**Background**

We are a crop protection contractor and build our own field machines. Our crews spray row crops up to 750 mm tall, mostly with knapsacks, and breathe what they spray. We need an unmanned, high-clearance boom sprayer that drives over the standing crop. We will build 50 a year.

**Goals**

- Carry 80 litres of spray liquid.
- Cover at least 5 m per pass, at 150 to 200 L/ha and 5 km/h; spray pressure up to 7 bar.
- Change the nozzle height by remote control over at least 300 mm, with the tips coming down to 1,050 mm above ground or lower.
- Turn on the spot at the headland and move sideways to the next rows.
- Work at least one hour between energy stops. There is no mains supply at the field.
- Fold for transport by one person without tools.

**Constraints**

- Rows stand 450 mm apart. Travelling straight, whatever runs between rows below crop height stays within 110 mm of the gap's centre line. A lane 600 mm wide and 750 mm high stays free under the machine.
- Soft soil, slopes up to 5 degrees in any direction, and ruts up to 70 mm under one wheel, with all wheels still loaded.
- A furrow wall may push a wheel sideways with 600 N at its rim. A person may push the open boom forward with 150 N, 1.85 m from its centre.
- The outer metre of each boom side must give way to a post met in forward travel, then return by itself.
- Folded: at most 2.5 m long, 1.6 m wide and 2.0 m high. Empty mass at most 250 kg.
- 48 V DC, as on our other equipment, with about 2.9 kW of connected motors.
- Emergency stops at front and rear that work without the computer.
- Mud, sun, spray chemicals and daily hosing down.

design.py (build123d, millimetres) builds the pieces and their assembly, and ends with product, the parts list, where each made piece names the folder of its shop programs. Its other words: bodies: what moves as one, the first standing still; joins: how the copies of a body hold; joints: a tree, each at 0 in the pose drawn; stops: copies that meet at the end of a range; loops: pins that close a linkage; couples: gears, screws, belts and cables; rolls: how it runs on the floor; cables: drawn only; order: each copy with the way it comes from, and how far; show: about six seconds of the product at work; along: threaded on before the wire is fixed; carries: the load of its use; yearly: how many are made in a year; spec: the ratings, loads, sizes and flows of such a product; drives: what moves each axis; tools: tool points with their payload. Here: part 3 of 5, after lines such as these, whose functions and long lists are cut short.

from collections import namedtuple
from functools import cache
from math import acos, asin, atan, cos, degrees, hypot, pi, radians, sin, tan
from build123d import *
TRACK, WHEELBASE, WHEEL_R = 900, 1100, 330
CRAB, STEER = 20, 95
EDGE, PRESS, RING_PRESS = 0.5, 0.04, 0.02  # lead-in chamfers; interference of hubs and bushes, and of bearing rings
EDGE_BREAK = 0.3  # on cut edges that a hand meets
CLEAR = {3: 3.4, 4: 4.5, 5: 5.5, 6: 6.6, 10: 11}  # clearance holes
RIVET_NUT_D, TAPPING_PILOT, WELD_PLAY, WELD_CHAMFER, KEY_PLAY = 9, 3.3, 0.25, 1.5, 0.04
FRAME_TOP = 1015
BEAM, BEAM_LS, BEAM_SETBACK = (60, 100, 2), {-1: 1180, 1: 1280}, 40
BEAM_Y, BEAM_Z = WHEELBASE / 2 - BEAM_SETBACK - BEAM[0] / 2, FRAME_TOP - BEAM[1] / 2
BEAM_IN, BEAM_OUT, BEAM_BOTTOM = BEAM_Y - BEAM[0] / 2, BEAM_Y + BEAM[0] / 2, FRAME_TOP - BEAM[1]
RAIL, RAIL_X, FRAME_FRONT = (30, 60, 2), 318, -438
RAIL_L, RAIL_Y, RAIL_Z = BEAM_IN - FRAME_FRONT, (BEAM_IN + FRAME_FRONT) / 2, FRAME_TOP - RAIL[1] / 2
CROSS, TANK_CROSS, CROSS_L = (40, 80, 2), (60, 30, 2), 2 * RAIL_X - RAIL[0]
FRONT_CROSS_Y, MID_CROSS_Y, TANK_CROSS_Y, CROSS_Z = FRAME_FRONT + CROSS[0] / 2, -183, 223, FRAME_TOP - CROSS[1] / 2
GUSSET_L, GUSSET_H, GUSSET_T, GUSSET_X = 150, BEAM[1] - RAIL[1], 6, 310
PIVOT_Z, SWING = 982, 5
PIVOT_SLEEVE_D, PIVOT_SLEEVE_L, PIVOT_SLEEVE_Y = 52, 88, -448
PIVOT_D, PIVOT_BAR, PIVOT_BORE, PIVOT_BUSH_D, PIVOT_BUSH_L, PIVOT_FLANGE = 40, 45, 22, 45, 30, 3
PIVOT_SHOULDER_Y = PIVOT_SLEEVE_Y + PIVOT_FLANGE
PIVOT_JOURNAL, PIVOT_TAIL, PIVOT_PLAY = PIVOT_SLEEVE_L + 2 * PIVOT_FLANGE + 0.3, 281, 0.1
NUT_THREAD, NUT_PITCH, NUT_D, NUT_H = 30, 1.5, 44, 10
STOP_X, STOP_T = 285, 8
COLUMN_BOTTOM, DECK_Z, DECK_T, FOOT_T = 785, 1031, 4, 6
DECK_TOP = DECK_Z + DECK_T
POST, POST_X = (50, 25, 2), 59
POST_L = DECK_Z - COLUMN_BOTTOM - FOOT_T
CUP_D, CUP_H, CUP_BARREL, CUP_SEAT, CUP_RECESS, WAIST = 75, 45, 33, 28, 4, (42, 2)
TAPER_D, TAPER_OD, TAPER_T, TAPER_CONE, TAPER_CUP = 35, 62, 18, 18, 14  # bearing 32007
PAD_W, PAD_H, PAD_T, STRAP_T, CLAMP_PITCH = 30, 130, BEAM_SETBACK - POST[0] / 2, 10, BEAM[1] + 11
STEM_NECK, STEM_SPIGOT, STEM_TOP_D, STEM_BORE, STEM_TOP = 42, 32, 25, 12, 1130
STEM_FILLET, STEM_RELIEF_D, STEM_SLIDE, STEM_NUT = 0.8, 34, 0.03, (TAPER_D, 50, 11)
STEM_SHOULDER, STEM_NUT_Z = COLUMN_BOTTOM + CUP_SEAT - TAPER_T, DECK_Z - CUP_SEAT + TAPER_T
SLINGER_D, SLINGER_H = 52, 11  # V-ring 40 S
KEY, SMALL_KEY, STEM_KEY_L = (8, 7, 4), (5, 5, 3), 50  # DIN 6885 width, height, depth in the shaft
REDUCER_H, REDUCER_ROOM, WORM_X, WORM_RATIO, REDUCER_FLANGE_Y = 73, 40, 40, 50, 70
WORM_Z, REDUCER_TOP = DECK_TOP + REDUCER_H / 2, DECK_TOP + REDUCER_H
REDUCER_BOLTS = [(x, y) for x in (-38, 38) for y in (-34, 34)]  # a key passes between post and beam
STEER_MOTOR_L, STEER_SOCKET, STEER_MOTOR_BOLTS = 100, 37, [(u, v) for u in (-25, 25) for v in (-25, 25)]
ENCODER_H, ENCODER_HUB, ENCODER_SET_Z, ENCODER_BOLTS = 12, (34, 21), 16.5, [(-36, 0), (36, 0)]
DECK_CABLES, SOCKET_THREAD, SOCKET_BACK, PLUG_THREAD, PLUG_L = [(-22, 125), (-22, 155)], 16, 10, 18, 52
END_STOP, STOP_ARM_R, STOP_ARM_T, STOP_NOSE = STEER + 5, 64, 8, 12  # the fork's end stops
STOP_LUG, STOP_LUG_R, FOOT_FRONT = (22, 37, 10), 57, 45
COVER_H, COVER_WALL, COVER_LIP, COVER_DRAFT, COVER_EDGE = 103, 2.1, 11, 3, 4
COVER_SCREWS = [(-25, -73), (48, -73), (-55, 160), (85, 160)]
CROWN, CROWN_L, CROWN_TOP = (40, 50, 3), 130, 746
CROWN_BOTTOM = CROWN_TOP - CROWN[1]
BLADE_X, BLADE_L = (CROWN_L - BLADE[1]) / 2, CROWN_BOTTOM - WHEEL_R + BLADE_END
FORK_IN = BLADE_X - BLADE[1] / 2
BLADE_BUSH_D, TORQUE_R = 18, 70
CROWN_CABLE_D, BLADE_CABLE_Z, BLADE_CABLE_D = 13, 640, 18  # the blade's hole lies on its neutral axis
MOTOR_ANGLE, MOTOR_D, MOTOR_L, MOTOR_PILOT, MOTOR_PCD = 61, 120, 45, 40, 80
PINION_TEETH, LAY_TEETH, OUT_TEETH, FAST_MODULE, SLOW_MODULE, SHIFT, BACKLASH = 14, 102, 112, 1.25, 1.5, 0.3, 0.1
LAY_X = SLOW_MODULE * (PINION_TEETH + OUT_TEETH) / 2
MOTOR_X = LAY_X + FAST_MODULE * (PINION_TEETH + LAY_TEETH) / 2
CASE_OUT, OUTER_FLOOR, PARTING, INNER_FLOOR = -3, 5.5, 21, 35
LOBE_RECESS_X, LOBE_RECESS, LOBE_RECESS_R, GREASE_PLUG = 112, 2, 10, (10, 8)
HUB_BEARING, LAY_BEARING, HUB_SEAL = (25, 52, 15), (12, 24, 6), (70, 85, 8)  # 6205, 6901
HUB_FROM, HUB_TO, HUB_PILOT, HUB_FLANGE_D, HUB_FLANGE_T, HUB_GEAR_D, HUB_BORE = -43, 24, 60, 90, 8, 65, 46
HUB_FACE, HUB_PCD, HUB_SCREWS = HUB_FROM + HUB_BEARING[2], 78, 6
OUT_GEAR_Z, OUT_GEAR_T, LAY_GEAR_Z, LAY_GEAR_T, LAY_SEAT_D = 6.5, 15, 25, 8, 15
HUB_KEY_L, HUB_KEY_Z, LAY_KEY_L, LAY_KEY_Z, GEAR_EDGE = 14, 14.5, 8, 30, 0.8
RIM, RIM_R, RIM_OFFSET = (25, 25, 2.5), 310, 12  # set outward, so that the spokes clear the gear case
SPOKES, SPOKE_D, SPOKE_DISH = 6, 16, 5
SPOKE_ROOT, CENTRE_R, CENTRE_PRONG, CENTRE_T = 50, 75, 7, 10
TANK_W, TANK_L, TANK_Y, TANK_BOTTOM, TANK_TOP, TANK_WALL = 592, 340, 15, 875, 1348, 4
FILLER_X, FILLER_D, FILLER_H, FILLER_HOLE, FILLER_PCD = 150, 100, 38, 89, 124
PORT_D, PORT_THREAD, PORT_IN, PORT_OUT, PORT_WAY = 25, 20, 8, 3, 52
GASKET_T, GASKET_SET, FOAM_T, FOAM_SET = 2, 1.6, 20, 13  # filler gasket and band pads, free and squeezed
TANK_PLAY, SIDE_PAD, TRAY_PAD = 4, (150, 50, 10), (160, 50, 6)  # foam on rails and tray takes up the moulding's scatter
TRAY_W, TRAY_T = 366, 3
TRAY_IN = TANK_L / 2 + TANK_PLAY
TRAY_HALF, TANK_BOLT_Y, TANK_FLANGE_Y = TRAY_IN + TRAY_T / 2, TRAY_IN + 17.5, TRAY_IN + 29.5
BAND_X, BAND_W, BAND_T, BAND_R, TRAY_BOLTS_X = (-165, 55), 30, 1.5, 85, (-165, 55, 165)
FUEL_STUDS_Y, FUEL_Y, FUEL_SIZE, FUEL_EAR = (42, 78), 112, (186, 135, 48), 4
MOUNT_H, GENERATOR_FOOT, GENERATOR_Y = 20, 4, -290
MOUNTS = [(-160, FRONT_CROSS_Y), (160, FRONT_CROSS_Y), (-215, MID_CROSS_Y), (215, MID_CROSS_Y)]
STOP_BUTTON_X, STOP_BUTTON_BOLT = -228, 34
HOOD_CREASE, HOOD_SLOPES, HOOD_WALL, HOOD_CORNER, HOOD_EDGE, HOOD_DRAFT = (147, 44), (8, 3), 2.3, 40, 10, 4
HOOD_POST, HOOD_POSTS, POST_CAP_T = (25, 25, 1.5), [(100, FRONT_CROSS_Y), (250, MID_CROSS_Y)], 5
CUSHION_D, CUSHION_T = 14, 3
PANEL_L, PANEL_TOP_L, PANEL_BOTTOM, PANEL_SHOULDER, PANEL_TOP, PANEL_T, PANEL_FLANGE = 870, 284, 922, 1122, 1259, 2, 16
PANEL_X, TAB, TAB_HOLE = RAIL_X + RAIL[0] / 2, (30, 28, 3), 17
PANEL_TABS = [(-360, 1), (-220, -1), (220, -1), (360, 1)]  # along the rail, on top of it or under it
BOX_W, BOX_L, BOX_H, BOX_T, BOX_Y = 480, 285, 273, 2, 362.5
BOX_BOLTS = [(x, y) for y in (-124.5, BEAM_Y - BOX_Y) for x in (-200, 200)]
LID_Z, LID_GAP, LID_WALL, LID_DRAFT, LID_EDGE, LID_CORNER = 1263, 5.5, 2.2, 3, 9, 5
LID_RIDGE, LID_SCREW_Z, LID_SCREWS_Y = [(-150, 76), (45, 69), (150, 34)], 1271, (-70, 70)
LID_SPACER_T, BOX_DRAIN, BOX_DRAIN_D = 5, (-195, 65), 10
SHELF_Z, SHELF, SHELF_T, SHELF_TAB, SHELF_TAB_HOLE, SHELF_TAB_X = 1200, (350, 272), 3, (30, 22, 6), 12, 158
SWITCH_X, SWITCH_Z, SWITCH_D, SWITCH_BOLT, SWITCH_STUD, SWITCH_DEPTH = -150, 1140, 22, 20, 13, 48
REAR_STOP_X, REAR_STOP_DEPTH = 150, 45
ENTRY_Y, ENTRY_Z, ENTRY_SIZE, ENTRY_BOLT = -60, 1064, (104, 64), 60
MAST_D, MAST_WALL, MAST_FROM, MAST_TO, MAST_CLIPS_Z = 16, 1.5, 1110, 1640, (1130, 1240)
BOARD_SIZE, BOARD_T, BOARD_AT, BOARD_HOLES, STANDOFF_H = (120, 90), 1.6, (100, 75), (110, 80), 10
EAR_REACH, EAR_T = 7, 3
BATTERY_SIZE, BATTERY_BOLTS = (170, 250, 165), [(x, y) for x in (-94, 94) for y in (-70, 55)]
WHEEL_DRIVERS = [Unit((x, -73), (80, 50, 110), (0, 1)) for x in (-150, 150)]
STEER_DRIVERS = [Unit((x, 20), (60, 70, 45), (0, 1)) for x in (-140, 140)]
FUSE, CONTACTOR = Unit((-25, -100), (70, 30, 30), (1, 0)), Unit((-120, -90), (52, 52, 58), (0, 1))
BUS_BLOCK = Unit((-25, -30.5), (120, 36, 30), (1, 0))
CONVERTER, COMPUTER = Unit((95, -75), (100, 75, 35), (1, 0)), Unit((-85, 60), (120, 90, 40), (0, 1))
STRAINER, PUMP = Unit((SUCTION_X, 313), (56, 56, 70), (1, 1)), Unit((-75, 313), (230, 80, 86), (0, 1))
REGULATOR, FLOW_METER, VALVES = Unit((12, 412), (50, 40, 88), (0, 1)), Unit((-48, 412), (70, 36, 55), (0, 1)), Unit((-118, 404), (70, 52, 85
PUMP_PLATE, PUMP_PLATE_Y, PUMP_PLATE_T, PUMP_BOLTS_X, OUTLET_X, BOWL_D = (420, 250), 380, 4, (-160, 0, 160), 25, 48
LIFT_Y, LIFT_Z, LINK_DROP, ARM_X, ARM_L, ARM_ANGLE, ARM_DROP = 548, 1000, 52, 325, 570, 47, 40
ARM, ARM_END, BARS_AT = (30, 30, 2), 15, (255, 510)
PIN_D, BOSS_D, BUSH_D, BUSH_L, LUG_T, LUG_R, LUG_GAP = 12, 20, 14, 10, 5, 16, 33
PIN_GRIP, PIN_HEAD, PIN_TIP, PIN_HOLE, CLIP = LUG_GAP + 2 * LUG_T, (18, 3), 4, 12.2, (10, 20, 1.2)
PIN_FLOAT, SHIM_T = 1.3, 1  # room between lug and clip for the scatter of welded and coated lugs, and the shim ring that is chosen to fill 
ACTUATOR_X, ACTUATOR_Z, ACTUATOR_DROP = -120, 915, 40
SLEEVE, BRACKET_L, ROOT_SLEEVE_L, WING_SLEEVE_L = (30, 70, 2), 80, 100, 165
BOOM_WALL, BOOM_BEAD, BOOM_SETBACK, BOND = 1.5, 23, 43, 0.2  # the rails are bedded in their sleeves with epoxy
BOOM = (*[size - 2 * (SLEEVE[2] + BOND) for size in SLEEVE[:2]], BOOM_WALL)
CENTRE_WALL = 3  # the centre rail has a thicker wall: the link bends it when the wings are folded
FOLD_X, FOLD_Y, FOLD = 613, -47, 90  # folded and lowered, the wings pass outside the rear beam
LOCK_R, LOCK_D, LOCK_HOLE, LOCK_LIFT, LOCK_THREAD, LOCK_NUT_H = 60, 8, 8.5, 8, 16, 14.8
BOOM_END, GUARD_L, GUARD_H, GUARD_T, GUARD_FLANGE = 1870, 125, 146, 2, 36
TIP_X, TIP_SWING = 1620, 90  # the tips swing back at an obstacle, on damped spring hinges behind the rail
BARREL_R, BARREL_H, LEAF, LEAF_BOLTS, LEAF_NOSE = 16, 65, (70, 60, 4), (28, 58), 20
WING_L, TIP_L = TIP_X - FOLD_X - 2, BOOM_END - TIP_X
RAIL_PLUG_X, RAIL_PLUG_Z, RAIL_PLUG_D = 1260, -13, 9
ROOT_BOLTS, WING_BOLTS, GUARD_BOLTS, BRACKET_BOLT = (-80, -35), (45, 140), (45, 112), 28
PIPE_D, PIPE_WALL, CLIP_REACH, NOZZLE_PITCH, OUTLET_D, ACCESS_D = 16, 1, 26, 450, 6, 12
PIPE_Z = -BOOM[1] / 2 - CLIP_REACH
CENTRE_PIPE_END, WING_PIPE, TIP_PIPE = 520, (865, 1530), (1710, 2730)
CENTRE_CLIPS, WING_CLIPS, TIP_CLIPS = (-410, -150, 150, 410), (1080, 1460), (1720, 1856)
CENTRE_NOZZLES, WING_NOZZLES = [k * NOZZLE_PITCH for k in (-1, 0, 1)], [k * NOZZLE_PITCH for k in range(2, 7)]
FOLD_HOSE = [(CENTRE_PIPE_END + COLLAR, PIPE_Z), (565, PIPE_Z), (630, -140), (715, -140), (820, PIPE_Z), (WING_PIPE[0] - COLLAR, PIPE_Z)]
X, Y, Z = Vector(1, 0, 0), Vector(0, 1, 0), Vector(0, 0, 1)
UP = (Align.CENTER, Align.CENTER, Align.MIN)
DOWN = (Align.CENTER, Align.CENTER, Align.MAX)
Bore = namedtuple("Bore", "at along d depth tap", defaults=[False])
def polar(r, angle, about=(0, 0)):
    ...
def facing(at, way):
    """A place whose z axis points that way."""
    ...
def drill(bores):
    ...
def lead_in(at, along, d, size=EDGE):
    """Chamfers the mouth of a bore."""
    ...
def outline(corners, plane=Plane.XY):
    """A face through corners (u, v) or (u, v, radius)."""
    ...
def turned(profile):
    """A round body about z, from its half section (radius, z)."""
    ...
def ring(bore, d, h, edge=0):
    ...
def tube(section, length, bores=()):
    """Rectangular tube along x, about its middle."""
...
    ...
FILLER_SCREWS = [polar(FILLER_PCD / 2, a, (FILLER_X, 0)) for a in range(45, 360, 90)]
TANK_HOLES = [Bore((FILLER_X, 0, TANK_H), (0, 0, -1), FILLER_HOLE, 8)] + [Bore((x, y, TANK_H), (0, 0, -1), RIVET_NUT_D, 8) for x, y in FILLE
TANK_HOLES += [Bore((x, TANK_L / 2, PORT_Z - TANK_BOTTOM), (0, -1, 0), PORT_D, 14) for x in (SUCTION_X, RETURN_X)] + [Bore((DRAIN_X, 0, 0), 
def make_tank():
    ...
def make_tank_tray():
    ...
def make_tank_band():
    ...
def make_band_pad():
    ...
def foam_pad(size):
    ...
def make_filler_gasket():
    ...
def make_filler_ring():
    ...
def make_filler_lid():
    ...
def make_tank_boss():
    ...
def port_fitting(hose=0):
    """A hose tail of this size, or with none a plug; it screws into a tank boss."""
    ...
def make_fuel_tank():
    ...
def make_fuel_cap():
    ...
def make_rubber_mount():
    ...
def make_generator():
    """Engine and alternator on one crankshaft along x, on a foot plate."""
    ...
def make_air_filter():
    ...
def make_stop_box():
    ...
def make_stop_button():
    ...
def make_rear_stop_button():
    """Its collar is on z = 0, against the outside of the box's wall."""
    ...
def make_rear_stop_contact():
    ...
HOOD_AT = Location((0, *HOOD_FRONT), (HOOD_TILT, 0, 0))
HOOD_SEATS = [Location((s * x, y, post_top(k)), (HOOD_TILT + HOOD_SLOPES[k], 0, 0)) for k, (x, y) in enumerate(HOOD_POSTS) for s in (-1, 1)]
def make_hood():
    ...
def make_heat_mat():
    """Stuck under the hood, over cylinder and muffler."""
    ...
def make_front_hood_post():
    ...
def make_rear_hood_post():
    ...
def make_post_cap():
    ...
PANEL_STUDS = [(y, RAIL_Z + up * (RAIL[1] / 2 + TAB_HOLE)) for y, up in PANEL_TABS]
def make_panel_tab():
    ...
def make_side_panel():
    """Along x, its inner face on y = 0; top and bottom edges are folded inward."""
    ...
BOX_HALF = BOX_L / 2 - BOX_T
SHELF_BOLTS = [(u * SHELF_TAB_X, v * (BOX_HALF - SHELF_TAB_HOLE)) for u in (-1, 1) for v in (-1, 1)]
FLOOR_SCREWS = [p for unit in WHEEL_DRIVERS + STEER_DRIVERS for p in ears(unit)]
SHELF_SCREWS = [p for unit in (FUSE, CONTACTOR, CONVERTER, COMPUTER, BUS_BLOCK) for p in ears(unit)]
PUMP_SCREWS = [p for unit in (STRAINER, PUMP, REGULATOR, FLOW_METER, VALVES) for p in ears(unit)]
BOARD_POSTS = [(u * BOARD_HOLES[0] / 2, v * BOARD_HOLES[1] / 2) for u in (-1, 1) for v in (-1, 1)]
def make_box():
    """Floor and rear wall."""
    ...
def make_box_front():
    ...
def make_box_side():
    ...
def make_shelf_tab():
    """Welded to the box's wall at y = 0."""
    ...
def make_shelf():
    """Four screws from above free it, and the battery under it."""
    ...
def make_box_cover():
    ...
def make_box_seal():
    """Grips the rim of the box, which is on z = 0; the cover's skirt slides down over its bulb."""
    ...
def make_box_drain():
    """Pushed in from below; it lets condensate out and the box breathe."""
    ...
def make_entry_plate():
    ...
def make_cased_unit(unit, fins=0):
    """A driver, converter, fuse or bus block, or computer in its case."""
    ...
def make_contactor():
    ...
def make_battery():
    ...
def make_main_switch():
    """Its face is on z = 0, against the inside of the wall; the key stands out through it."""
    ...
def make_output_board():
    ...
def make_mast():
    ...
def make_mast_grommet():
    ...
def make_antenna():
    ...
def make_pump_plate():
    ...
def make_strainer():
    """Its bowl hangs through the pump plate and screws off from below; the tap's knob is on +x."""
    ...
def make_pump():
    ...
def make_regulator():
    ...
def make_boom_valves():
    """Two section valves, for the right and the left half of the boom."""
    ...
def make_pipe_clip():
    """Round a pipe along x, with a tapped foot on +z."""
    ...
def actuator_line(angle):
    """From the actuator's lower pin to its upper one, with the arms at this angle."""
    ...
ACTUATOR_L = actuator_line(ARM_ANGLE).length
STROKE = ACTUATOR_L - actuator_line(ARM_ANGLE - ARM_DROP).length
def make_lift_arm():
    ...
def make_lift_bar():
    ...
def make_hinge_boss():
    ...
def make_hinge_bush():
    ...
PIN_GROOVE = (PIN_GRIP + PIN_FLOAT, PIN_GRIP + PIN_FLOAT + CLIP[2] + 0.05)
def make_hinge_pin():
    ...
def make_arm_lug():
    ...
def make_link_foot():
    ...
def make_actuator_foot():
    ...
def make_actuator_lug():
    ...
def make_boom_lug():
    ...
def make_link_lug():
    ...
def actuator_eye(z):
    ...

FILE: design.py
def make_actuator():
    """Along z from its lower pin; the motor lies beside the barrel."""
    with BuildPart() as part:
        Cylinder(10, 56, align=UP)
        with Locations((-21, 0, 56)):
            add(plate(oblong(84, 42, 20), 34))
        add(turned([(0, 60), (17, 60), (17, ACTUATOR_L - STROKE - 36), (0, ACTUATOR_L - STROKE - 36)]))
        with Locations((-42, 0, 90)):
            Cylinder(20.5, 100, align=UP)
        drill([Bore((0, 0, 69), Z, 20.2, ACTUATOR_L)])
        actuator_eye(0)
    return part.part


def make_actuator_rod():
    with BuildPart() as part:
        with Locations((0, 0, ACTUATOR_L)):
            Cylinder(10, ACTUATOR_L - STROKE - 70, align=DOWN)
        actuator_eye(ACTUATOR_L)
    return part.part


# ---------------------------------------------------------------- Boom
def clip_holes(places):
    """A pipe clip's screw goes in through the rail's top wall and bears on the bottom one."""
    return [hole for x in places for hole in (on_top(BOOM, x, ACCESS_D), beneath(BOOM, x, CLEAR[6]))]


def access_holes(bores):
    """These stay open, so their mouths are countersunk."""
    return [bore for bore in bores if bore.d == ACCESS_D]


def wall_holes(side, places, d=RIVET_NUT_D, z=0):
    """Holes in one wide face of a rail."""
    return [Bore((x, side * BOOM[0] / 2, z), (0, -side, 0), d, 6) for x in places]


BRACKETS_X = (-ARM_X, 0, ARM_X)
CENTRE_BOLTS = [x + s * BRACKET_BOLT for x in BRACKETS_X for s in (-1, 1)] + [s * (FOLD_X + x) for s in (-1, 1) for x in ROOT_BOLTS]
CENTRE_BOOM_L = 2 * FOLD_X - 4
CENTRE_BOOM_HOLES = [upright(BOOM, x, CLEAR[6]) for x in CENTRE_BOLTS] + clip_holes(CENTRE_CLIPS)
WING_MIDDLE = 2 + WING_L / 2
WING_HOLES = [upright(BOOM, x - WING_MIDDLE, CLEAR[6]) for x in WING_BOLTS] + clip_holes(x - FOLD_X - WING_MIDDLE for x in WING_CLIPS)
TIP_HOLES = clip_holes(x - TIP_X - TIP_L / 2 for x in TIP_CLIPS)
WING_NUTS, TIP_NUTS, GUARD_NUTS = [WING_L / 2 - x for x in LEAF_BOLTS], [x - TIP_L / 2 for x in LEAF_BOLTS], [TIP_L / 2 - x for x in GUARD_BOLTS]
# Right and left rails differ only in the face that is to the rear, and takes the spring hinge.
RIGHT_WING_HOLES, LEFT_WING_HOLES = (WING_HOLES + wall_holes(rear, WING_NUTS) + wall_holes(-rear, [RAIL_PLUG_X - FOLD_X - WING_MIDDLE], RAIL_PLUG_D, RAIL_PLUG_Z) for rear in (-1, 1))
RIGHT_TIP_HOLES, LEFT_TIP_HOLES = (TIP_HOLES + wall_holes(rear, TIP_NUTS) + wall_holes(-rear, GUARD_NUTS) for rear in (-1, 1))
BRACKET_HOLES = [upright(SLEEVE, s * BRACKET_BOLT, CLEAR[6]) for s in (-1, 1)]
ROOT_SLEEVE_HOLES = [upright(SLEEVE, x + ROOT_SLEEVE_L / 2, CLEAR[6]) for x in ROOT_BOLTS]
WING_SLEEVE_HOLES = [upright(SLEEVE, x - WING_SLEEVE_L / 2, CLEAR[6]) for x in WING_BOLTS]
FOLD_REACH = -FOLD_Y - SLEEVE[0] / 2
FOLD_PIN_HOLE = Bore((0, 0, LUG_T), (0, 0, -1), PIN_D, LUG_T)  # reamed through both ears in line
PLUNGER_L = LOCK_NUT_H + LUG_T
GUARD_PIPE_HOLES = [Bore((s * PIPE_Z, 3, 0), (0, 1, 0), PIPE_D + 4, GUARD_T) for s in (-1, 1)]
GUARD_LINE = [(-GUARD_L, -(BOOM[0] + GUARD_T) / 2), (3 + GUARD_T / 2, -(BOOM[0] + GUARD_T) / 2, 2), (3 + GUARD_T / 2, GUARD_FLANGE - BOOM[0] / 2)]


def boom_section(inset):
    """The extrusion's outside, or with inset its inside: a box with two beads in each wide face."""
    w, h = BOOM[0] / 2 - inset, BOOM[1] / 2 - inset
    side = [(w - 1.5, -h), (w, 1.5 - h)]
    for z in (-BOOM_BEAD, BOOM_BEAD):
        side += [(w, z - 2.5 - inset / 2), (w - 1.5, z - 1 - inset / 2), (w - 1.5, z + 1 + inset / 2), (w, z + 2.5 + inset / 2)]
    side += [(w, h - 1.5), (w - 1.5, h)]
    return side + [(-y, -z) for y, z in side]


def boom_rail(length, bores, wall=BOOM_WALL):
    with BuildPart() as part:
        extrude(outline(boom_section(0), Plane.YZ), length / 2, both=True)
        extrude(outline(boom_section(wall), Plane.YZ), length / 2, both=True, mode=Mode.SUBTRACT)
        drill(bores)
        for bore in access_holes(bores):
            lead_in(bore.at, bore.along, bore.d, EDGE_BREAK)
    return part.part


def make_centre_boom():
    return boom_rail(CENTRE_BOOM_L, CENTRE_BOOM_HOLES, CENTRE_WALL)


def make_right_boom():
    return boom_rail(WING_L, RIGHT_WING_HOLES)


def make_left_boom():
    return boom_rail(WING_L, LEFT_WING_HOLES)


def make_right_tip_boom():
    return boom_rail(TIP_L, RIGHT_TIP_HOLES)


def make_left_tip_boom():
    return boom_rail(TIP_L, LEFT_TIP_HOLES)


def make_rail_plug():
    r = RAIL_PLUG_D / 2 + 0.2
    return turned([(0, -5), (r - 1, -5), (r, -3), (r, 0), (8, 0), (8, 5, 3), (0, 5)])


def hinge_leaf(side):
    """One leaf of a spring hinge, on -x or +x of its axis; it lies on the rail at y = -BARREL_R."""
    length, h, t = LEAF
    with BuildPart() as part:
        with Locations((side * (length + 0.5) / 2, t / 2 - BARREL_R)):
            Box(length - 0.5, t, h)
        drill(Bore((side * x, -BARREL_R, 0), Y, CLEAR[6], t) for x in LEAF_BOLTS)
        Cylinder(BARREL_R - 0.5, BARREL_H)
    return part.part


def make_spring_hinge():
    """The wing's leaf, with the outer knuckles and the pin; the spring and the closing damper lie inside the barrel."""
    with BuildPart() as part:
        add(hinge_leaf(-1))
        Cylinder(BARREL_R - 0.3, BARREL_H / 2 + 0.2, mode=Mode.SUBTRACT)
        Cylinder(4.97, BARREL_H)
    return part.part


def make_spring_hinge_leaf():
    """The tip's leaf, with the middle knuckle; its nose meets the other leaf at the end of the swing."""
    lead = 180 + degrees(asin((BARREL_R - LEAF[2]) / LEAF_NOSE)) - TIP_SWING
    with BuildPart() as part:
        add(hinge_leaf(1))
        with Locations(facing(Z * BARREL_H / 4, Z), facing(-Z * BARREL_H / 4, -Z)):
            Cylinder(BARREL_R - 0.3, BARREL_H, align=UP, mode=Mode.SUBTRACT)
        extrude(outline([(0, 0), polar(LEAF_NOSE, lead - 30), polar(LEAF_NOSE, lead)]), BARREL_H / 4 - 1, both=True)
        Hole(5)
    return part.part


def make_boom_bracket():
    return tube(SLEEVE, BRACKET_L, BRACKET_HOLES)


def make_root_sleeve():
    return tube(SLEEVE, ROOT_SLEEVE_L, ROOT_SLEEVE_HOLES)


def make_wing_sleeve():
    return tube(SLEEVE, WING_SLEEVE_L, WING_SLEEVE_HOLES)


def make_fold_ear():
    """On the root sleeve, tacked with the wing pinned and locked. The folded wing stops on its +x edge; the upper ear carries the plunger's nut."""
    front = -LOCK_R - 20
    corners = [(10 - ROOT_SLEEVE_L, FOLD_REACH), (-LUG_R - 4, front, 12), (FOLD_REACH, front, 10), (FOLD_REACH, -6), (14, 14, 12), (-6, FOLD_REACH)]
    return plate(corners, LUG_T, [(0, 0, FOLD_PIN_HOLE.d), (0, -LOCK_R, LOCK_THREAD + 0.5)])


def make_fold_quadrant():
    """On the wing sleeve, with a hole for the plunger at each end of the swing."""
    r = LOCK_R + 12
    corners = [(r + 27, FOLD_REACH), (-LUG_R, FOLD_REACH, 26), (-LUG_R, -r, 12), (r - 30, -r, 45), (r + 6, -12, 20)]
    return plate(corners, LUG_T, [(0, 0, BOSS_D + WELD_PLAY), (0, -LOCK_R, LOCK_HOLE), (LOCK_R, 0, LOCK_HOLE)])


def make_plunger_body():
    with BuildPart() as part:
        Cylinder(LOCK_THREAD / 2, PLUNGER_L, align=DOWN)
        with BuildSketch():
            RegularPolygon(9.5, 6, major_radius=False)
        extrude(amount=22)
        Hole(LOCK_D / 2 + 0.05)
        drill([Bore((0, 0, 4), Z, 12, 3 + LOCK_LIFT)])
    return part.part


def make_plunger_pin():
    r, tip = LOCK_D / 2, -PLUNGER_L - (LUG_GAP - ARM[0]) / 2 - LUG_T - 1
    return turned([(0, tip), (r - 0.8, tip), (r, tip + 0.8), (r, 4), (5.8, 4), (5.8, 7), (r, 7), (r, 22), (8, 22), (8, 32), (14, 36), (14, 42, 3), (0, 42)])


def make_end_guard():
    """Closes the tip's rail; the pipe passes it freely; y runs along the wing, x up."""
    bolts = [Bore((0, -x, -BOOM[0] / 2), -Z, CLEAR[6], GUARD_T) for x in GUARD_BOLTS]
    with BuildPart() as part:
        add(folded(GUARD_LINE, GUARD_T, GUARD_H, bolts + GUARD_PIPE_HOLES))
        fillet(part.edges().filter_by(Axis.Z).group_by(Axis.Y)[0] + part.edges().filter_by(Axis.Y).group_by(Axis.Z)[-1], 6)
    return part.part


# ---------------------------------------------------------------- Places
def placed(part, places, within=(Location(),)):
    """A copy at each of the places, within each of the outer frames in turn."""
    return [outer * (place if isinstance(place, Location) else Pos(*place)) * part for outer in within for place in places]


def frame(at, x, z):
    return Plane(Vector(at), x_dir=x, z_dir=z).location


def mouths(place, bores):
    """Where the holes of a placed piece open, with z pointing out of them."""
    return [place * facing(bore.at, -Vector(bore.along)) for bore in bores]


SIDES = (-1, 1)
CORNERS = [(sx, sy) for sy in SIDES for sx in SIDES]
CORNER_NAMES = ["front right", "front left", "rear right", "rear left"]
COLUMNS = [Location((sx * TRACK / 2, sy * WHEELBASE / 2, 0), (0, 0, 90 + 90 * sy)) for sx, sy in CORNERS]
FORKS = [Location((sx * TRACK / 2, sy * WHEELBASE / 2, 0), (0, 0, CRAB + 90 + 90 * sx)) for sx, sy in CORNERS]
DRIVES = [fork * frame((0, 0, WHEEL_R), (0, *polar(1, MOTOR_ANGLE)), X) for fork in FORKS]
WHEEL_TURN = 90 - MOTOR_ANGLE
LAY_TURN = (180 - WHEEL_TURN * OUT_TEETH) / PINION_TEETH
ROTOR_TURN = (180 - LAY_TURN * LAY_TEETH) / PINION_TEETH
WHEELS = [drive * Rot(0, 0, WHEEL_TURN) for drive in DRIVES]
LAYS = [drive * Location((LAY_X, 0, 0), (0, 0, LAY_TURN)) for drive in DRIVES]
STEER_MOTORS = [column * frame((WORM_X, REDUCER_FLANGE_Y, WORM_Z), X, Y) for column in COLUMNS]
CUP_MOUTHS = [Pos(0, 0, COLUMN_BOTTOM), facing((0, 0, DECK_Z), -Z)]
TAPERS = [Pos(0, 0, STEM_SHOULDER), facing((0, 0, STEM_NUT_Z), -Z)]
STOP_LUGS = [Rot(0, 0, -s * END_STOP) * frame((s * STOP_NOSE / 2, STOP_LUG_R + s * STOP_LUG[2] / 2, COLUMN_BOTTOM), X * s, -Y * s) for s in SIDES]
FRONT_BEAM_AT, REAR_BEAM_AT, TANK_CROSS_AT = Pos(0, -BEAM_Y, BEAM_Z), Pos(0, BEAM_Y, BEAM_Z), Pos(0, TANK_CROSS_Y, FRAME_TOP - TANK_CROSS[1] / 2)
FRONT_CROSS_AT, MID_CROSS_AT = Pos(0, FRONT_CROSS_Y, CROSS_Z), Pos(0, MID_CROSS_Y, CROSS_Z)
RAILS = [Location((s * RAIL_X, RAIL_Y, RAIL_Z), (0, 0, 90 * s)) for s in SIDES]
PANELS = [Location((s * PANEL_X, RAIL_Y, 0), (0, 0, 90 * s)) for s in SIDES]
PIVOT = frame((0, PIVOT_SHOULDER_Y, PIVOT_Z), X, -Y)
PIVOT_SLEEVE_AT = PIVOT * Pos(0, 0, PIVOT_FLANGE)
TANK_AT, BOX_AT, SHELF_AT = Pos(0, TANK_Y, TANK_BOTTOM), Pos(0, BOX_Y, FRAME_TOP), Pos(0, BOX_Y, SHELF_Z)
FLOOR_AT, PUMP_FLOOR = BOX_AT * Pos(0, 0, BOX_T), Pos(0, 0, BEAM_BOTTOM)
BOARD_PLACE = SHELF_AT * Pos(*BOARD_AT, STANDOFF_H - SHELF_T)

FUEL_AT, FILLER_AT = Pos(sum(BAND_X) / 2, FUEL_Y, TANK_TOP + FOAM_SET + BAND_T), Pos(FILLER_X, TANK_Y, TANK_TOP + GASKET_SET)
PORTS = mouths(TANK_AT, TANK_HOLES[-3:])  # suction, return, drain
SWITCH_AT = frame((SWITCH_X, BOX_Y + BOX_HALF, SWITCH_Z), X, Y)
REAR_STOP_AT = frame((REAR_STOP_X, BOX_Y + BOX_HALF, SWITCH_Z), X, Y)
ENTRY_SEATS = [facing((s * BOX_W / 2, BOX_Y + ENTRY_Y + k * ENTRY_BOLT, ENTRY_Z), X * s) for s in SIDES for k in SIDES]
GENERATOR_AT = Pos(0, GENERATOR_Y, FRAME_TOP + MOUNT_H)
LID_SEATS = [facing((s * BOX_W / 2, BOX_Y + y, LID_SCREW_Z), X * s) for s in SIDES for y in LID_SCREWS_Y]
MAST_Y = BOX_Y + BOX_L / 2 + CLIP_REACH
LADDER = Location((0, LIFT_Y, LIFT_Z), (ARM_ANGLE, 0, 0))
LIFT_BARS = [LADDER * Pos(-ARM_X, 0, 0), LADDER * Pos(ARM_X, 0, 0), Pos(0, 0, -LINK_DROP) * LADDER]
ARM_TIP = (LADDER * Pos(0, ARM_L, 0)).position
LINK_TIP = ARM_TIP - Z * LINK_DROP
ACTUATOR_AT = frame((ACTUATOR_X, LIFT_Y, ACTUATOR_Z), X, actuator_line(ARM_ANGLE))
ROD_EYE = (ACTUATOR_AT * Pos(0, 0, ACTUATOR_L)).position
BOOM_AT = Pos(ARM_TIP + Y * BOOM_SETBACK)
HALVES = [BOOM_AT * Location((s * FOLD_X, 0, 0), (0, 90 - 90 * s, 0)) for s in SIDES]
WINGS = [BOOM_AT * Rot(0, 0, 90 - 90 * s) for s in SIDES]
BARRELS = [half * Pos(TIP_X - FOLD_X, BOOM[0] / 2 + BARREL_R, 0) for half in HALVES]
LEAF_SEATS = [facing((s * x, -BARREL_R, 0), Y) for s in SIDES for x in LEAF_BOLTS]  # two on the wing, two on the tip
PLUNGERS = [BOOM_AT * Pos(s * FOLD_X, FOLD_Y - LOCK_R, PIN_GRIP / 2 + LOCK_NUT_H) for s in SIDES]
# Each hinge has z along its pin, the way the pin goes in: both arms and the link, the folds, the actuator.
HINGES = [facing((bar * Pos(0, y, 0)).position, X * s) for bar, s in zip(LIFT_BARS, (-1, 1, -1)) for y in (0, ARM_L)]
HINGES += [facing((half * Pos(0, FOLD_Y, 0)).position, -Z) for half in HALVES] + [facing(ACTUATOR_AT.position, -X), facing(ROD_EYE, X)]
LUG_PAIR = [(0, 0, LUG_GAP / 2), (0, 0, -PIN_GRIP / 2)]
CLIPS_X = list(CENTRE_CLIPS) + [s * x for clips in (WING_CLIPS, TIP_CLIPS) for s in SIDES for x in clips]
BOOM_BOLTS_X = CENTRE_BOLTS + [s * (FOLD_X + x) for s in SIDES for x in WING_BOLTS]
NOZZLES_X = CENTRE_NOZZLES + [s * x for s in SIDES for x in WING_NOZZLES]

if __name__ == "__main__":
    hub_rings, lay_rings = make_bearing_rings(HUB_BEARING, 33.6), make_bearing_rings(LAY_BEARING, 15.8)
    hub_seats = [(0, 0, HUB_FROM), (0, 0, HUB_TO - HUB_BEARING[2])]
    lay_seats = [(0, 0, OUTER_FLOOR - LAY_BEARING[2]), (0, 0, INNER_FLOOR)]
    clamps = [(s * POST_X, BEAM_Z + k * CLAMP_PITCH / 2) for s in SIDES for k in SIDES]
    blade_bolts = [(-1, WHEEL_R), (1, WHEEL_R), (1, WHEEL_R + TORQUE_R)]
    rivet_nuts = mouths(FRONT_CROSS_AT, FRONT_CROSS_HOLES[1:3]) + mouths(MID_CROSS_AT, MID_CROSS_HOLES[1:]) + mouths(TANK_CROSS_AT, TANK_CROSS_HOLES)
    rivet_nuts += mouths(REAR_BEAM_AT, REAR_BEAM_HOLES[:-2])
    track_stops = mouths(FRONT_BEAM_AT, TRACK_STOP_HOLES[-1]) + mouths(REAR_BEAM_AT, TRACK_STOP_HOLES[1])
    studs = [(x, TANK_Y + y) for x in BAND_X for y in FUEL_STUDS_Y]
    pipe_ends = [BOOM_AT * facing((s * x, 0, PIPE_Z), X * (s * (-1) ** n)) for n, x in enumerate((CENTRE_PIPE_END, *WING_PIPE, *TIP_PIPE)) for s in SIDES]
    joiner_runs = [[Vector(s * x, 0, z) for x, z in FOLD_HOSE[3:5]] for s in SIDES]
    guard_seats = mouths(Pos(TIP_X - FOLD_X + TIP_L / 2, 0, 0), wall_holes(-1, GUARD_NUTS))
    tapping, frame_screw, cushion = pan_screw(4.2, 9.5, True), socket_screw("button", 6, 16), ring(5.2, CUSHION_D, CUSHION_T)
    short_screw, long_screw = socket_screw("button", 4, 8), socket_screw("button", 4, 10)

    assembly = Compound(children=[
        REAR_BEAM_AT * make_rear_beam(),  # Rear beam-1
        *placed(make_rail(), RAILS),  # Rail
        FRONT_CROSS_AT * make_front_cross_member(),  # Front cross member-1
        MID_CROSS_AT * make_middle_cross_member(),  # Middle cross member-1
        TANK_CROSS_AT * make_tank_cross_member(),  # Tank cross member-1
        *placed(make_gusset(), [frame((s * GUSSET_X - GUSSET_T / 2, BEAM_IN, FRAME_TOP - RAIL[1]), Y, X) for s in SIDES]),  # Gusset
        *placed(make_axle_stop(), [frame((s * STOP_X - STOP_T / 2, FRONT_CROSS_Y, FRAME_TOP), Y, X) for s in SIDES]),  # Axle stop
        *placed(make_rivet_nut(), rivet_nuts),  # Rivet nut
        PIVOT * make_pivot_pin(),  # Pivot pin-1
        FRONT_BEAM_AT * make_front_beam(),  # Front beam-1
        PIVOT_SLEEVE_AT * make_pivot_sleeve(),  # Pivot sleeve-1
        *placed(make_grease_nipple(), mouths(PIVOT_SLEEVE_AT, [SLEEVE_NIPPLE])),  # Grease nipple
        *placed(make_pivot_bush(), [(0, 0, PIVOT_FLANGE), facing((0, 0, PIVOT_FLANGE + PIVOT_SLEEVE_L), -Z)], [PIVOT]),  # Pivot bush
        PIVOT * Pos(0, 0, PIVOT_JOURNAL) * make_pivot_washer(),  # Pivot washer-1
        PIVOT * Pos(0, 0, PIVOT_JOURNAL + PIVOT_FLANGE) * make_shaft_nut(NUT_THREAD, NUT_D, NUT_H),  # Pivot nut-1
        PIVOT_SLEEVE_AT * Pos(0, 0, PIVOT_SLEEVE_L) * make_pivot_cap(),  # Pivot cap-1
        *placed(make_rivet_nut(), track_stops),  # Track stop nut
        *placed(socket_screw("cap", 6, 12), track_stops),  # Track stop
        *placed(make_tube_plug(BEAM, 12), [Location((sx * BEAM_LS[sy] / 2, sy * BEAM_Y, BEAM_Z), (0, 0, 90 - 90 * sx)) for sx, sy in CORNERS]),  # Beam plug

        *placed(make_deck(), [(0, 0, DECK_Z)], COLUMNS),  # Deck
        *placed(make_foot_plate(), [(0, 0, COLUMN_BOTTOM)], COLUMNS),  # Foot plate
        *placed(make_stop_lug(), STOP_LUGS, COLUMNS),  # Stop lug
        *placed(make_column_post(), [frame((s * POST_X, 0, DECK_Z - POST_L / 2), Z, X) for s in SIDES], COLUMNS),  # Column post
        *placed(make_bearing_cup(), CUP_MOUTHS, COLUMNS),  # Bearing cup
        *placed(make_waist_tube(), [(0, 0, COLUMN_BOTTOM + CUP_H - CUP_RECESS)], COLUMNS),  # Waist tube
        *placed(make_clamp_pad(), [frame((s * POST_X, POST[0] / 2, BEAM_Z), X, Y) for s in SIDES], COLUMNS),  # Clamp pad
        *placed(make_clamp_strap(), [frame((s * POST_X, BEAM_SETBACK + BEAM[0], BEAM_Z), X, Y) for s in SIDES], COLUMNS),  # Clamp strap
        *placed(socket_screw("cap", 10, 80), [facing((x, BEAM_SETBACK + BEAM[0] + STRAP_T, z), Y) for x, z in clamps], COLUMNS),  # Clamp screw
        *placed(make_taper_cup(), TAPERS, COLUMNS),  # Stem bearing cup
        *placed(make_taper_cone(), TAPERS, COLUMNS),  # Stem bearing cone
        *placed(make_lip_seal(STEM_NECK, TAPER_OD, 7), [(0, 0, COLUMN_BOTTOM)], COLUMNS),  # Stem seal
        *placed(make_deck_socket(), [(x, y, DECK_Z) for x, y in DECK_CABLES], COLUMNS),  # Deck socket
        *placed(make_leg_plug(), [(x, y, DECK_Z) for x, y in DECK_CABLES], COLUMNS),  # Leg plug
        *placed(make_reducer_case(), [(0, 0, WORM_Z)], COLUMNS),  # Reducer case
        *placed(make_worm_wheel(), [(0, 0, WORM_Z)], FORKS),  # Worm wheel
        *placed(make_worm(), STEER_MOTORS),  # Worm
        *placed(socket_screw("cap", 6, 16), [facing((x, y, DECK_Z), -Z) for x, y in REDUCER_BOLTS], COLUMNS),  # Reducer screw
        *placed(make_steering_motor(), STEER_MOTORS),  # Steering motor
        *placed(make_steering_motor_shaft(), STEER_MOTORS),  # Steering motor shaft
        *placed(socket_screw("cap", 4, 16), [(u, v, 8) for u, v in STEER_MOTOR_BOLTS], STEER_MOTORS),  # Steering motor screw
        *placed(make_encoder(), [(0, 0, REDUCER_TOP)], COLUMNS),  # Encoder
        *placed(make_encoder_ring(), [(0, 0, REDUCER_TOP)], FORKS),  # Encoder ring
        *placed(make_set_screw(4, 5), [facing((0.01 - STEM_TOP_D / 2 - 5, 0, REDUCER_TOP + ENCODER_SET_Z), -X)], FORKS),  # Encoder set screw
        *placed(socket_screw("cap", 4, 10), [(x, y, REDUCER_TOP + 3) for x, y in ENCODER_BOLTS], COLUMNS),  # Encoder screw
        *placed(make_steering_cover(), [(0, 0, DECK_TOP)], COLUMNS),  # Steering cover
        *placed(ring(4.2, 8, 1.5), [(x, y, DECK_TOP + COVER_WALL) for x, y in COVER_SCREWS], COLUMNS),  # Lip washer
        *placed(short_screw, [(x, y, DECK_TOP + COVER_WALL + 1.5) for x, y in COVER_SCREWS], COLUMNS),  # Cover screw

        *placed(make_stem(), FORKS),  # Stem
        *placed(make_shaft_nut(*STEM_NUT), [(0, 0, STEM_NUT_Z)], FORKS),  # Stem nut
        *placed(make_stem_bush(), [(0, 0, STEM_TOP)], FORKS),  # Stem bush
        *placed(make_key(KEY, STEM_KEY_L), [(STEM_TOP_D / 2 - KEY[2], 0, WORM_Z)], FORKS),  # Stem key
        *placed(make_slinger(), [(0, 0, COLUMN_BOTTOM - SLINGER_H)], FORKS),  # Slinger
        *placed(make_crown(), [(0, 0, CROWN_TOP - CROWN[1] / 2)], FORKS),  # Crown
        *placed(make_stop_arm(), [Location((0, 0, CROWN_TOP), (0, 0, CRAB))], COLUMNS),  # Stop arm
        *placed(make_tube_plug(CROWN, 4), [Location((s * CROWN_L / 2, 0, CROWN_TOP - CROWN[1] / 2), (0, 0, 90 - 90 * s)) for s in SIDES], FORKS),  # Crown plug
        *placed(make_inner_blade(), [frame((BLADE_X, 0, CROWN_BOTTOM - BLADE_L / 2), Z, X)], FORKS),  # Inner blade
        *placed(make_outer_blade(), [frame((-BLADE_X, 0, CROWN_BOTTOM - BLADE_L / 2), Z, X)], FORKS),  # Outer blade
        *placed(make_blade_bush(), [facing((s * FORK_IN, 0, z), X * s) for s, z in blade_bolts], FORKS),  # Blade bush
        *placed(ring(11, CROWN_CABLE_D + 0.4, 10), [(BLADE_X, 0, CROWN_BOTTOM + CROWN[2] - 10)], FORKS),  # Crown cable bush
        *placed(ring(15, BLADE_CABLE_D + 0.4, 4), [facing((CROWN_L / 2 - 3.5, 0, BLADE_CABLE_Z), X)], FORKS),  # Blade cable bush
        *placed(hex_bolt(10, 40), [facing((s * CROWN_L / 2, 0, z), X * s) for s, z in blade_bolts[:2]], FORKS),  # Axle bolt
        *placed(hex_bolt(10, 30), [facing((CROWN_L / 2, 0, WHEEL_R + TORQUE_R), X)], FORKS),  # Torque bolt

        *placed(make_outer_case(), DRIVES),  # Outer case
        *placed(make_inner_case(), DRIVES),  # Inner case
        *placed(socket_screw("countersunk", 4, 35), [facing((x, y, CASE_OUT), -Z) for x, y in CASE_SCREWS], DRIVES),  # Case screw
        *placed(make_dowel(), [(x, y, PARTING - 7) for x, y in CASE_DOWELS], DRIVES),  # Case dowel
        *placed(make_set_screw(*GREASE_PLUG), [facing((MOTOR_X, 0, CASE_OUT + LOBE_RECESS), -Z)], DRIVES),  # Grease plug
        *placed(make_lip_seal(HUB_SEAL[0], HUB_SEAL[1] + PRESS, HUB_SEAL[2]), [(0, 0, OUTER_FLOOR - HUB_SEAL[2])], DRIVES),  # Hub seal
        *placed(make_wheel_motor(), [(MOTOR_X, 0, FORK_IN)], DRIVES),  # Wheel motor
        *placed(make_wheel_rotor(), [Location((MOTOR_X, 0, FORK_IN), (0, 0, ROTOR_TURN))], DRIVES),  # Wheel rotor
        *placed(socket_screw("countersunk", 5, 16), [facing((x, y, INNER_FLOOR), -Z) for x, y in MOTOR_SCREWS], DRIVES),  # Wheel motor screw
        *placed(make_lay_shaft(), LAYS),  # Lay shaft
        *placed(make_lay_gear(), [(0, 0, LAY_GEAR_Z)], LAYS),  # Lay gear
        *placed(make_key(SMALL_KEY, LAY_KEY_L), [(LAY_SEAT_D / 2 - SMALL_KEY[2], 0, LAY_KEY_Z)], LAYS),  # Lay key
        *placed(lay_rings[0], lay_seats, LAYS),  # Lay bearing inner ring
        *placed(lay_rings[1], lay_seats, LAYS),  # Lay bearing outer ring
        *placed(make_axle(), DRIVES),  # Axle
        *placed(make_hub_spacer(), [(0, 0, HUB_FACE)], DRIVES),  # Hub spacer
        *placed(make_case_spacer(), [(0, 0, HUB_TO)], DRIVES),  # Case spacer
        *placed(hub_rings[0], hub_seats, DRIVES),  # Hub bearing inner ring
        *placed(hub_rings[1], hub_seats, DRIVES),  # Hub bearing outer ring
        *placed(make_hub(), WHEELS),  # Hub
        *placed(make_key(KEY, HUB_KEY_L), [(HUB_GEAR_D / 2 - KEY[2], 0, HUB_KEY_Z)], WHEELS),  # Hub key
        *placed(make_output_gear(), [(0, 0, OUT_GEAR_Z)], WHEELS),  # Output gear
        *placed(make_wheel_centre(), [(0, 0, HUB_FACE - CENTRE_T)], WHEELS),  # Wheel centre
        *placed(socket_screw("button", 6, 20), [facing((*hole.at[:2], HUB_FACE - CENTRE_T), -Z) for hole in HUB_HOLES], WHEELS),  # Hub screw
        *placed(make_spoke(), [Rot(0, 0, 360 * k / SPOKES) * Location((SPOKE_ROOT, 0, HUB_FACE - CENTRE_T / 2), (0, -SPOKE_DISH, 0)) for k in range(SPOKES)], WHEELS),  # Spoke
        *placed(make_rim(), [(0, 0, -RIM_OFFSET)], WHEELS),  # Rim
        *placed(make_tyre(), [(0, 0, -RIM_OFFSET)], WHEELS),  # Tyre

        Pos(0, TANK_Y, FRAME_TOP) * make_tank_tray(),  # Tank tray-1
        TANK_AT * make_tank(),  # Tank-1
        *placed(make_tank_band(), [(x, TANK_Y, FRAME_TOP + TRAY_T) for x in BAND_X]),  # Tank band
        *placed(frame_screw, [(x, TANK_Y + s * TANK_BOLT_Y, FRAME_TOP + TRAY_T + BAND_T * (x in BAND_X)) for x in TRAY_BOLTS_X for s in SIDES]),  # Tank screw
        *placed(make_band_pad(), [(x, TANK_Y, TANK_TOP + FOAM_SET - FOAM_T) for x in BAND_X]),  # Band pad
        *placed(foam_pad(SIDE_PAD), [frame((s * CROSS_L / 2, TANK_Y, RAIL_Z), Y, -X * s) for s in SIDES]),  # Side pad
        *placed(foam_pad(TRAY_PAD), [frame((0, TANK_Y + s * TRAY_IN, RAIL_Z - 15), X, -Y * s) for s in SIDES]),  # Tray pad
        *placed(make_tank_boss(), PORTS),  # Tank boss
        PORTS[0] * Pos(0, 0, PORT_OUT) * port_fitting(19),  # Suction tail-1
        PORTS[1] * Pos(0, 0, PORT_OUT) * port_fitting(10),  # Return tail-1
        PORTS[2] * Pos(0, 0, PORT_OUT) * port_fitting(),  # Drain plug-1
        Pos(FILLER_X, TANK_Y, TANK_TOP) * make_filler_gasket(),  # Filler gasket-1
        FILLER_AT * make_filler_ring(),  # Filler ring-1
        FILLER_AT * make_filler_lid(),  # Filler lid-1
        *placed(make_closed_rivet_nut(), mouths(TANK_AT, TANK_HOLES[1:5])),  # Filler nut
        *placed(frame_screw, [(x - FILLER_X, y, 3) for x, y in FILLER_SCREWS], [FILLER_AT]),  # Filler screw
        *placed(make_stud(), [(x, y, TANK_TOP + FOAM_SET) for x, y in studs]),  # Band stud
        FUEL_AT * make_fuel_tank(),  # Fuel tank-1
        FUEL_AT * Pos(-25, -20, FUEL_SIZE[2]) * make_fuel_cap(),  # Fuel cap-1
        *placed(lock_nut(5), [(x, y, FUEL_AT.position.Z + FUEL_EAR) for x, y in studs]),  # Fuel tank nut
        Pos(0, PUMP_PLATE_Y, BEAM_BOTTOM - PUMP_PLATE_T) * make_pump_plate(),  # Pump plate-1
        *placed(frame_screw, [facing((x, BEAM_Y, BEAM_BOTTOM - PUMP_PLATE_T), -Z) for x in PUMP_BOLTS_X]),  # Pump plate screw
        PUMP_FLOOR * Pos(STRAINER.at) * make_strainer(),  # Strainer-1
        PUMP_FLOOR * Pos(PUMP.at) * make_pump(),  # Pump-1
        PUMP_FLOOR * Pos(REGULATOR.at) * make_regulator(),  # Regulator-1
        PUMP_FLOOR * Pos(FLOW_METER.at) * make_cased_unit(FLOW_METER),  # Flow meter-1
        PUMP_FLOOR * Pos(VALVES.at) * make_boom_valves(),  # Boom valves-1
        *placed(clinch_nut(4), [facing((*p, -PUMP_PLATE_T), -Z) for p in PUMP_SCREWS], [PUMP_FLOOR]),  # Pump nut
        *placed(long_screw, [(*p, EAR_T) for p in PUMP_SCREWS], [PUMP_FLOOR]),  # Pump screw

        *placed(make_rubber_mount(), [(*p, FRAME_TOP) for p in MOUNTS]),  # Rubber mount
        GENERATOR_AT * make_generator(),  # Generator-1
        GENERATOR_AT * frame((0, -115, 92), X, -Y) * make_air_filter(),  # Air filter-1
        *placed(socket_screw("cap", 6, 12), [(*p, FRAME_TOP + MOUNT_H + GENERATOR_FOOT) for p in MOUNTS]),  # Generator screw
        Pos(STOP_BUTTON_X, FRONT_CROSS_Y, FRAME_TOP) * make_stop_box(),  # Stop box-1
        Pos(STOP_BUTTON_X, FRONT_CROSS_Y, FRAME_TOP + 38) * make_stop_button(),  # Stop button-1
        *placed(tapping, [(STOP_BUTTON_X + s * STOP_BUTTON_BOLT, FRONT_CROSS_Y, FRAME_TOP + EAR_T) for s in SIDES]),  # Stop box screw
        *placed(make_front_hood_post(), [frame((s * HOOD_POSTS[0][0], FRONT_CROSS_Y, FRAME_TOP), Z, -X) for s in SIDES]),  # Front hood post
        *placed(make_rear_hood_post(), [frame((s * HOOD_POSTS[1][0], MID_CROSS_Y, FRAME_TOP), Z, -X) for s in SIDES]),  # Rear hood post
        *placed(make_post_cap(), HOOD_SEATS),  # Post cap
        *placed(cushion, [(0, 0, POST_CAP_T), (0, 0, POST_CAP_T + CUSHION_T + HOOD_WALL)], HOOD_SEATS),  # Hood washer
        HOOD_AT * make_hood(),  # Hood-1
        HOOD_AT * make_heat_mat(),  # Heat mat-1
        *placed(socket_screw("button", 5, 16), [(0, 0, POST_CAP_T + 2 * CUSHION_T + HOOD_WALL)], HOOD_SEATS),  # Hood screw
        *placed(make_panel_tab(), [frame((y, TAB[2] * (up > 0), RAIL_Z + up * RAIL[1] / 2), X, -Y * up) for y, up in PANEL_TABS], PANELS),  # Panel tab
        *placed(make_side_panel(), PANELS),  # Side panel
        *placed(make_stud(), [facing((y, -PANEL_T, z), Y) for y, z in PANEL_STUDS], PANELS),  # Panel stud
        *placed(lock_nut(5), [facing((y, TAB[2], z), Y) for y, z in PANEL_STUDS], PANELS),  # Panel nut

        BOX_AT * make_box(),  # Box-1
        BOX_AT * frame((0, BOX_T - BOX_L / 2, 0), X, -Y) * make_box_front(),  # Box front-1
        *placed(make_box_side(), [frame((x, 0, 0), Y, X) for x in (-BOX_W / 2, BOX_W / 2 - BOX_T)], [BOX_AT]),  # Box side
        *placed(frame_screw, BOX_BOLTS, [FLOOR_AT]),  # Box screw
        *placed(clinch_nut(5), [BOX_AT * facing(p, -Z) for p in BATTERY_BOLTS] + [seat * facing((0, 0, -BOX_T), -Z) for seat in LID_SEATS]),  # Clinch nut

        FLOOR_AT * make_battery(),  # Battery-1
        *placed(socket_screw("button", 5, 10), [(*p, EAR_T) for p in BATTERY_BOLTS], [FLOOR_AT]),  # Battery screw
        *placed(make_cased_unit(WHEEL_DRIVERS[0], 7), [unit.at for unit in WHEEL_DRIVERS], [FLOOR_AT]),  # Wheel driver
        *placed(make_cased_unit(STEER_DRIVERS[0], 5), [unit.at for unit in STEER_DRIVERS], [FLOOR_AT]),  # Steering driver
        *placed(clinch_nut(4), [facing(p, -Z) for p in FLOOR_SCREWS], [BOX_AT]),  # Driver nut
        *placed(short_screw, [(*p, EAR_T) for p in FLOOR_SCREWS], [FLOOR_AT]),  # Driver screw
        SWITCH_AT * make_main_switch(),  # Main switch-1
        *placed(short_screw, [(s * SWITCH_BOLT, 0, BOX_T) for s in SIDES], [SWITCH_AT]),  # Switch screw
        REAR_STOP_AT * make_rear_stop_contact(),  # Rear stop contact-1
        REAR_STOP_AT * Pos(0, 0, BOX_T) * make_rear_stop_button(),  # Rear stop button-1
        BOX_AT * Pos(BOX_DRAIN) * make_box_drain(),  # Box drain-1
        *placed(make_entry_plate(), [frame((s * BOX_W / 2, BOX_Y + ENTRY_Y, ENTRY_Z), Y, X * s) for s in SIDES]),  # Entry plate
        *placed(clinch_nut(4), [facing((0, 0, -BOX_T), -Z)], ENTRY_SEATS),  # Entry nut
        *placed(long_screw, [(0, 0, 5)], ENTRY_SEATS),  # Entry screw
        *placed(make_shelf_tab(), [Location((u * SHELF_TAB_X, v * BOX_HALF, -SHELF_T - SHELF_TAB[2]), (0, 0, 90 - 90 * v)) for u in SIDES for v in SIDES], [SHELF_AT]),  # Shelf tab
        SHELF_AT * Pos(0, 0, -SHELF_T) * make_shelf(),  # Shelf-1
        *placed(socket_screw("button", 5, 10), SHELF_BOLTS, [SHELF_AT]),  # Shelf screw
        SHELF_AT * Pos(FUSE.at) * make_cased_unit(FUSE),  # Main fuse-1
        SHELF_AT * Pos(CONTACTOR.at) * make_contactor(),  # Contactor-1
        SHELF_AT * Pos(BUS_BLOCK.at) * make_cased_unit(BUS_BLOCK),  # Bus block-1
        SHELF_AT * Pos(CONVERTER.at) * make_cased_unit(CONVERTER, 9),  # Converter-1
        SHELF_AT * Pos(COMPUTER.at) * make_cased_unit(COMPUTER, 11),  # Computer-1
        *placed(clinch_nut(4), [facing((*p, -SHELF_T), -Z) for p in SHELF_SCREWS], [SHELF_AT]),  # Unit nut
        *placed(short_screw, [(*p, EAR_T) for p in SHELF_SCREWS], [SHELF_AT]),  # Unit screw
        *placed(ring(3, 4.2, STANDOFF_H), [(*p, -STANDOFF_H) for p in BOARD_POSTS], [BOARD_PLACE]),  # Standoff
        BOARD_PLACE * make_output_board(),  # Output board-1
        *placed(pan_screw(3, 6), [(*p, BOARD_T) for p in BOARD_POSTS], [BOARD_PLACE]),  # Board screw
        Pos(0, BOX_Y, LID_Z) * make_box_cover(),  # Box cover-1
        BOX_AT * Pos(0, 0, BOX_H) * make_box_seal(),  # Box seal-1
        *placed(ring(5.2, CUSHION_D, LID_SPACER_T), LID_SEATS),  # Cover spacer
        *placed(cushion, [(0, 0, LID_SPACER_T + LID_WALL)], LID_SEATS),  # Cover washer
        *placed(socket_screw("button", 5, 16), [(0, 0, LID_SPACER_T + LID_WALL + CUSHION_T)], LID_SEATS),  # Box cover screw
        *placed(make_pipe_clip(), [frame((0, MAST_Y, z), Z, -Y) for z in MAST_CLIPS_Z]),  # Mast clip
        *placed(socket_screw("button", 6, 12), [facing((0, BOX_Y + BOX_HALF, z), -Y) for z in MAST_CLIPS_Z]),  # Mast screw
        Pos(0, MAST_Y, MAST_FROM) * make_mast(),  # Mast-1
        Pos(0, MAST_Y, MAST_FROM) * make_mast_grommet(),  # Mast grommet-1
        Pos(0, MAST_Y, MAST_TO) * make_antenna(),  # Antenna-1

        *placed(make_arm_lug(), LUG_PAIR, [frame((s * ARM_X, LIFT_Y, LIFT_Z), Y, X) for s in SIDES]),  # Arm lug
        *placed(make_link_foot(), LUG_PAIR, [frame(LIFT_BARS[2].position, Y, X)]),  # Link foot
        *placed(make_actuator_foot(), LUG_PAIR, [frame(ACTUATOR_AT.position, Y, X)]),  # Actuator foot
        *placed(make_lift_arm(), [Location((0, ARM_L / 2, 0), (0, 0, 90))], LIFT_BARS),  # Lift arm
        *placed(make_lift_bar(), [(0, y, 0) for y in BARS_AT], [LADDER]),  # Lift bar
        *placed(make_actuator_lug(), LUG_PAIR, [LADDER * frame((ACTUATOR_X, BARS_AT[0], -ACTUATOR_DROP), -Z, X)]),  # Actuator lug
        ACTUATOR_AT * make_actuator(),  # Actuator-1
        ACTUATOR_AT * make_actuator_rod(),  # Actuator rod-1
        *placed(make_hinge_boss(), [(0, 0, -ARM[0] / 2)], HINGES[:8]),  # Hinge boss
        *placed(make_hinge_bush(), [facing(Z * (s * ARM[0] / 2), Z * s) for s in SIDES], HINGES[:8]),  # Hinge bush
        *placed(make_hinge_pin(), [(0, 0, -PIN_GRIP / 2)], HINGES),  # Hinge pin
        *placed(ring(PIN_D, PIN_HEAD[0], SHIM_T), [(0, 0, PIN_GRIP / 2)], HINGES),  # Pin shim
        *placed(make_e_clip(), [(0, 0, PIN_GROOVE[0] - PIN_GRIP / 2)], HINGES),  # Pin clip

        BOOM_AT * make_centre_boom(),  # Centre boom-1
        *placed(make_boom_bracket(), [(x, 0, 0) for x in BRACKETS_X], [BOOM_AT]),  # Boom bracket
        *placed(make_boom_lug(), LUG_PAIR, [frame(ARM_TIP + X * (s * ARM_X), -Y, -X) for s in SIDES]),  # Boom lug
        *placed(make_link_lug(), LUG_PAIR, [frame(LINK_TIP, -Y, -X)]),  # Link lug
        *placed(make_root_sleeve(), [(-ROOT_SLEEVE_L / 2, 0, 0)], HALVES),  # Root sleeve
        *placed(make_fold_ear(), [(0, FOLD_Y, z) for *_, z in LUG_PAIR], HALVES),  # Fold ear
        *placed(make_wing_sleeve(), [(WING_SLEEVE_L / 2, 0, 0)], HALVES),  # Wing sleeve
        *placed(make_fold_quadrant(), [(0, FOLD_Y, z) for z in (ARM[0] / 2 - LUG_T, -ARM[0] / 2)], HALVES),  # Fold quadrant
        *placed(make_plunger_nut(), [(0, 0, -LOCK_NUT_H)], PLUNGERS),  # Plunger nut
        *placed(make_plunger_body(), PLUNGERS),  # Plunger body
        *placed(make_plunger_pin(), PLUNGERS),  # Plunger pin
        WINGS[0] * Pos(FOLD_X + WING_MIDDLE, 0, 0) * make_right_boom(),  # Right boom-1
        WINGS[1] * Pos(FOLD_X + WING_MIDDLE, 0, 0) * make_left_boom(),  # Left boom-1
        *placed(make_rail_plug(), [facing((s * RAIL_PLUG_X, -BOOM[0] / 2, RAIL_PLUG_Z), -Y) for s in SIDES], [BOOM_AT]),  # Rail plug
        WINGS[0] * Pos(TIP_X + TIP_L / 2, 0, 0) * make_right_tip_boom(),  # Right tip boom-1
        WINGS[1] * Pos(TIP_X + TIP_L / 2, 0, 0) * make_left_tip_boom(),  # Left tip boom-1
        *placed(make_spring_hinge(), BARRELS),  # Spring hinge
        *placed(make_spring_hinge_leaf(), BARRELS),  # Spring hinge leaf
        *placed(make_rivet_nut(), LEAF_SEATS, BARRELS),  # Leaf nut
        *placed(frame_screw, [seat * Pos(0, 0, LEAF[2]) for seat in LEAF_SEATS], BARRELS),  # Leaf screw
        *placed(make_end_guard(), [frame((BOOM_END - FOLD_X, 0, 0), Z, Y)], HALVES),  # End guard
        *placed(make_rivet_nut(), guard_seats, HALVES),  # Guard nut
        *placed(frame_screw, [seat * Pos(0, 0, GUARD_T) for seat in guard_seats], HALVES),  # Guard screw
        *placed(hex_bolt(6, 80), [(x, 0, SLEEVE[1] / 2) for x in BOOM_BOLTS_X], [BOOM_AT]),  # Sleeve bolt
        *placed(lock_nut(6), [facing((x, 0, -SLEEVE[1] / 2), -Z) for x in BOOM_BOLTS_X], [BOOM_AT]),  # Sleeve nut
        *placed(make_pipe_clip(), [(x, 0, PIPE_Z) for x in CLIPS_X], [BOOM_AT]),  # Pipe clip
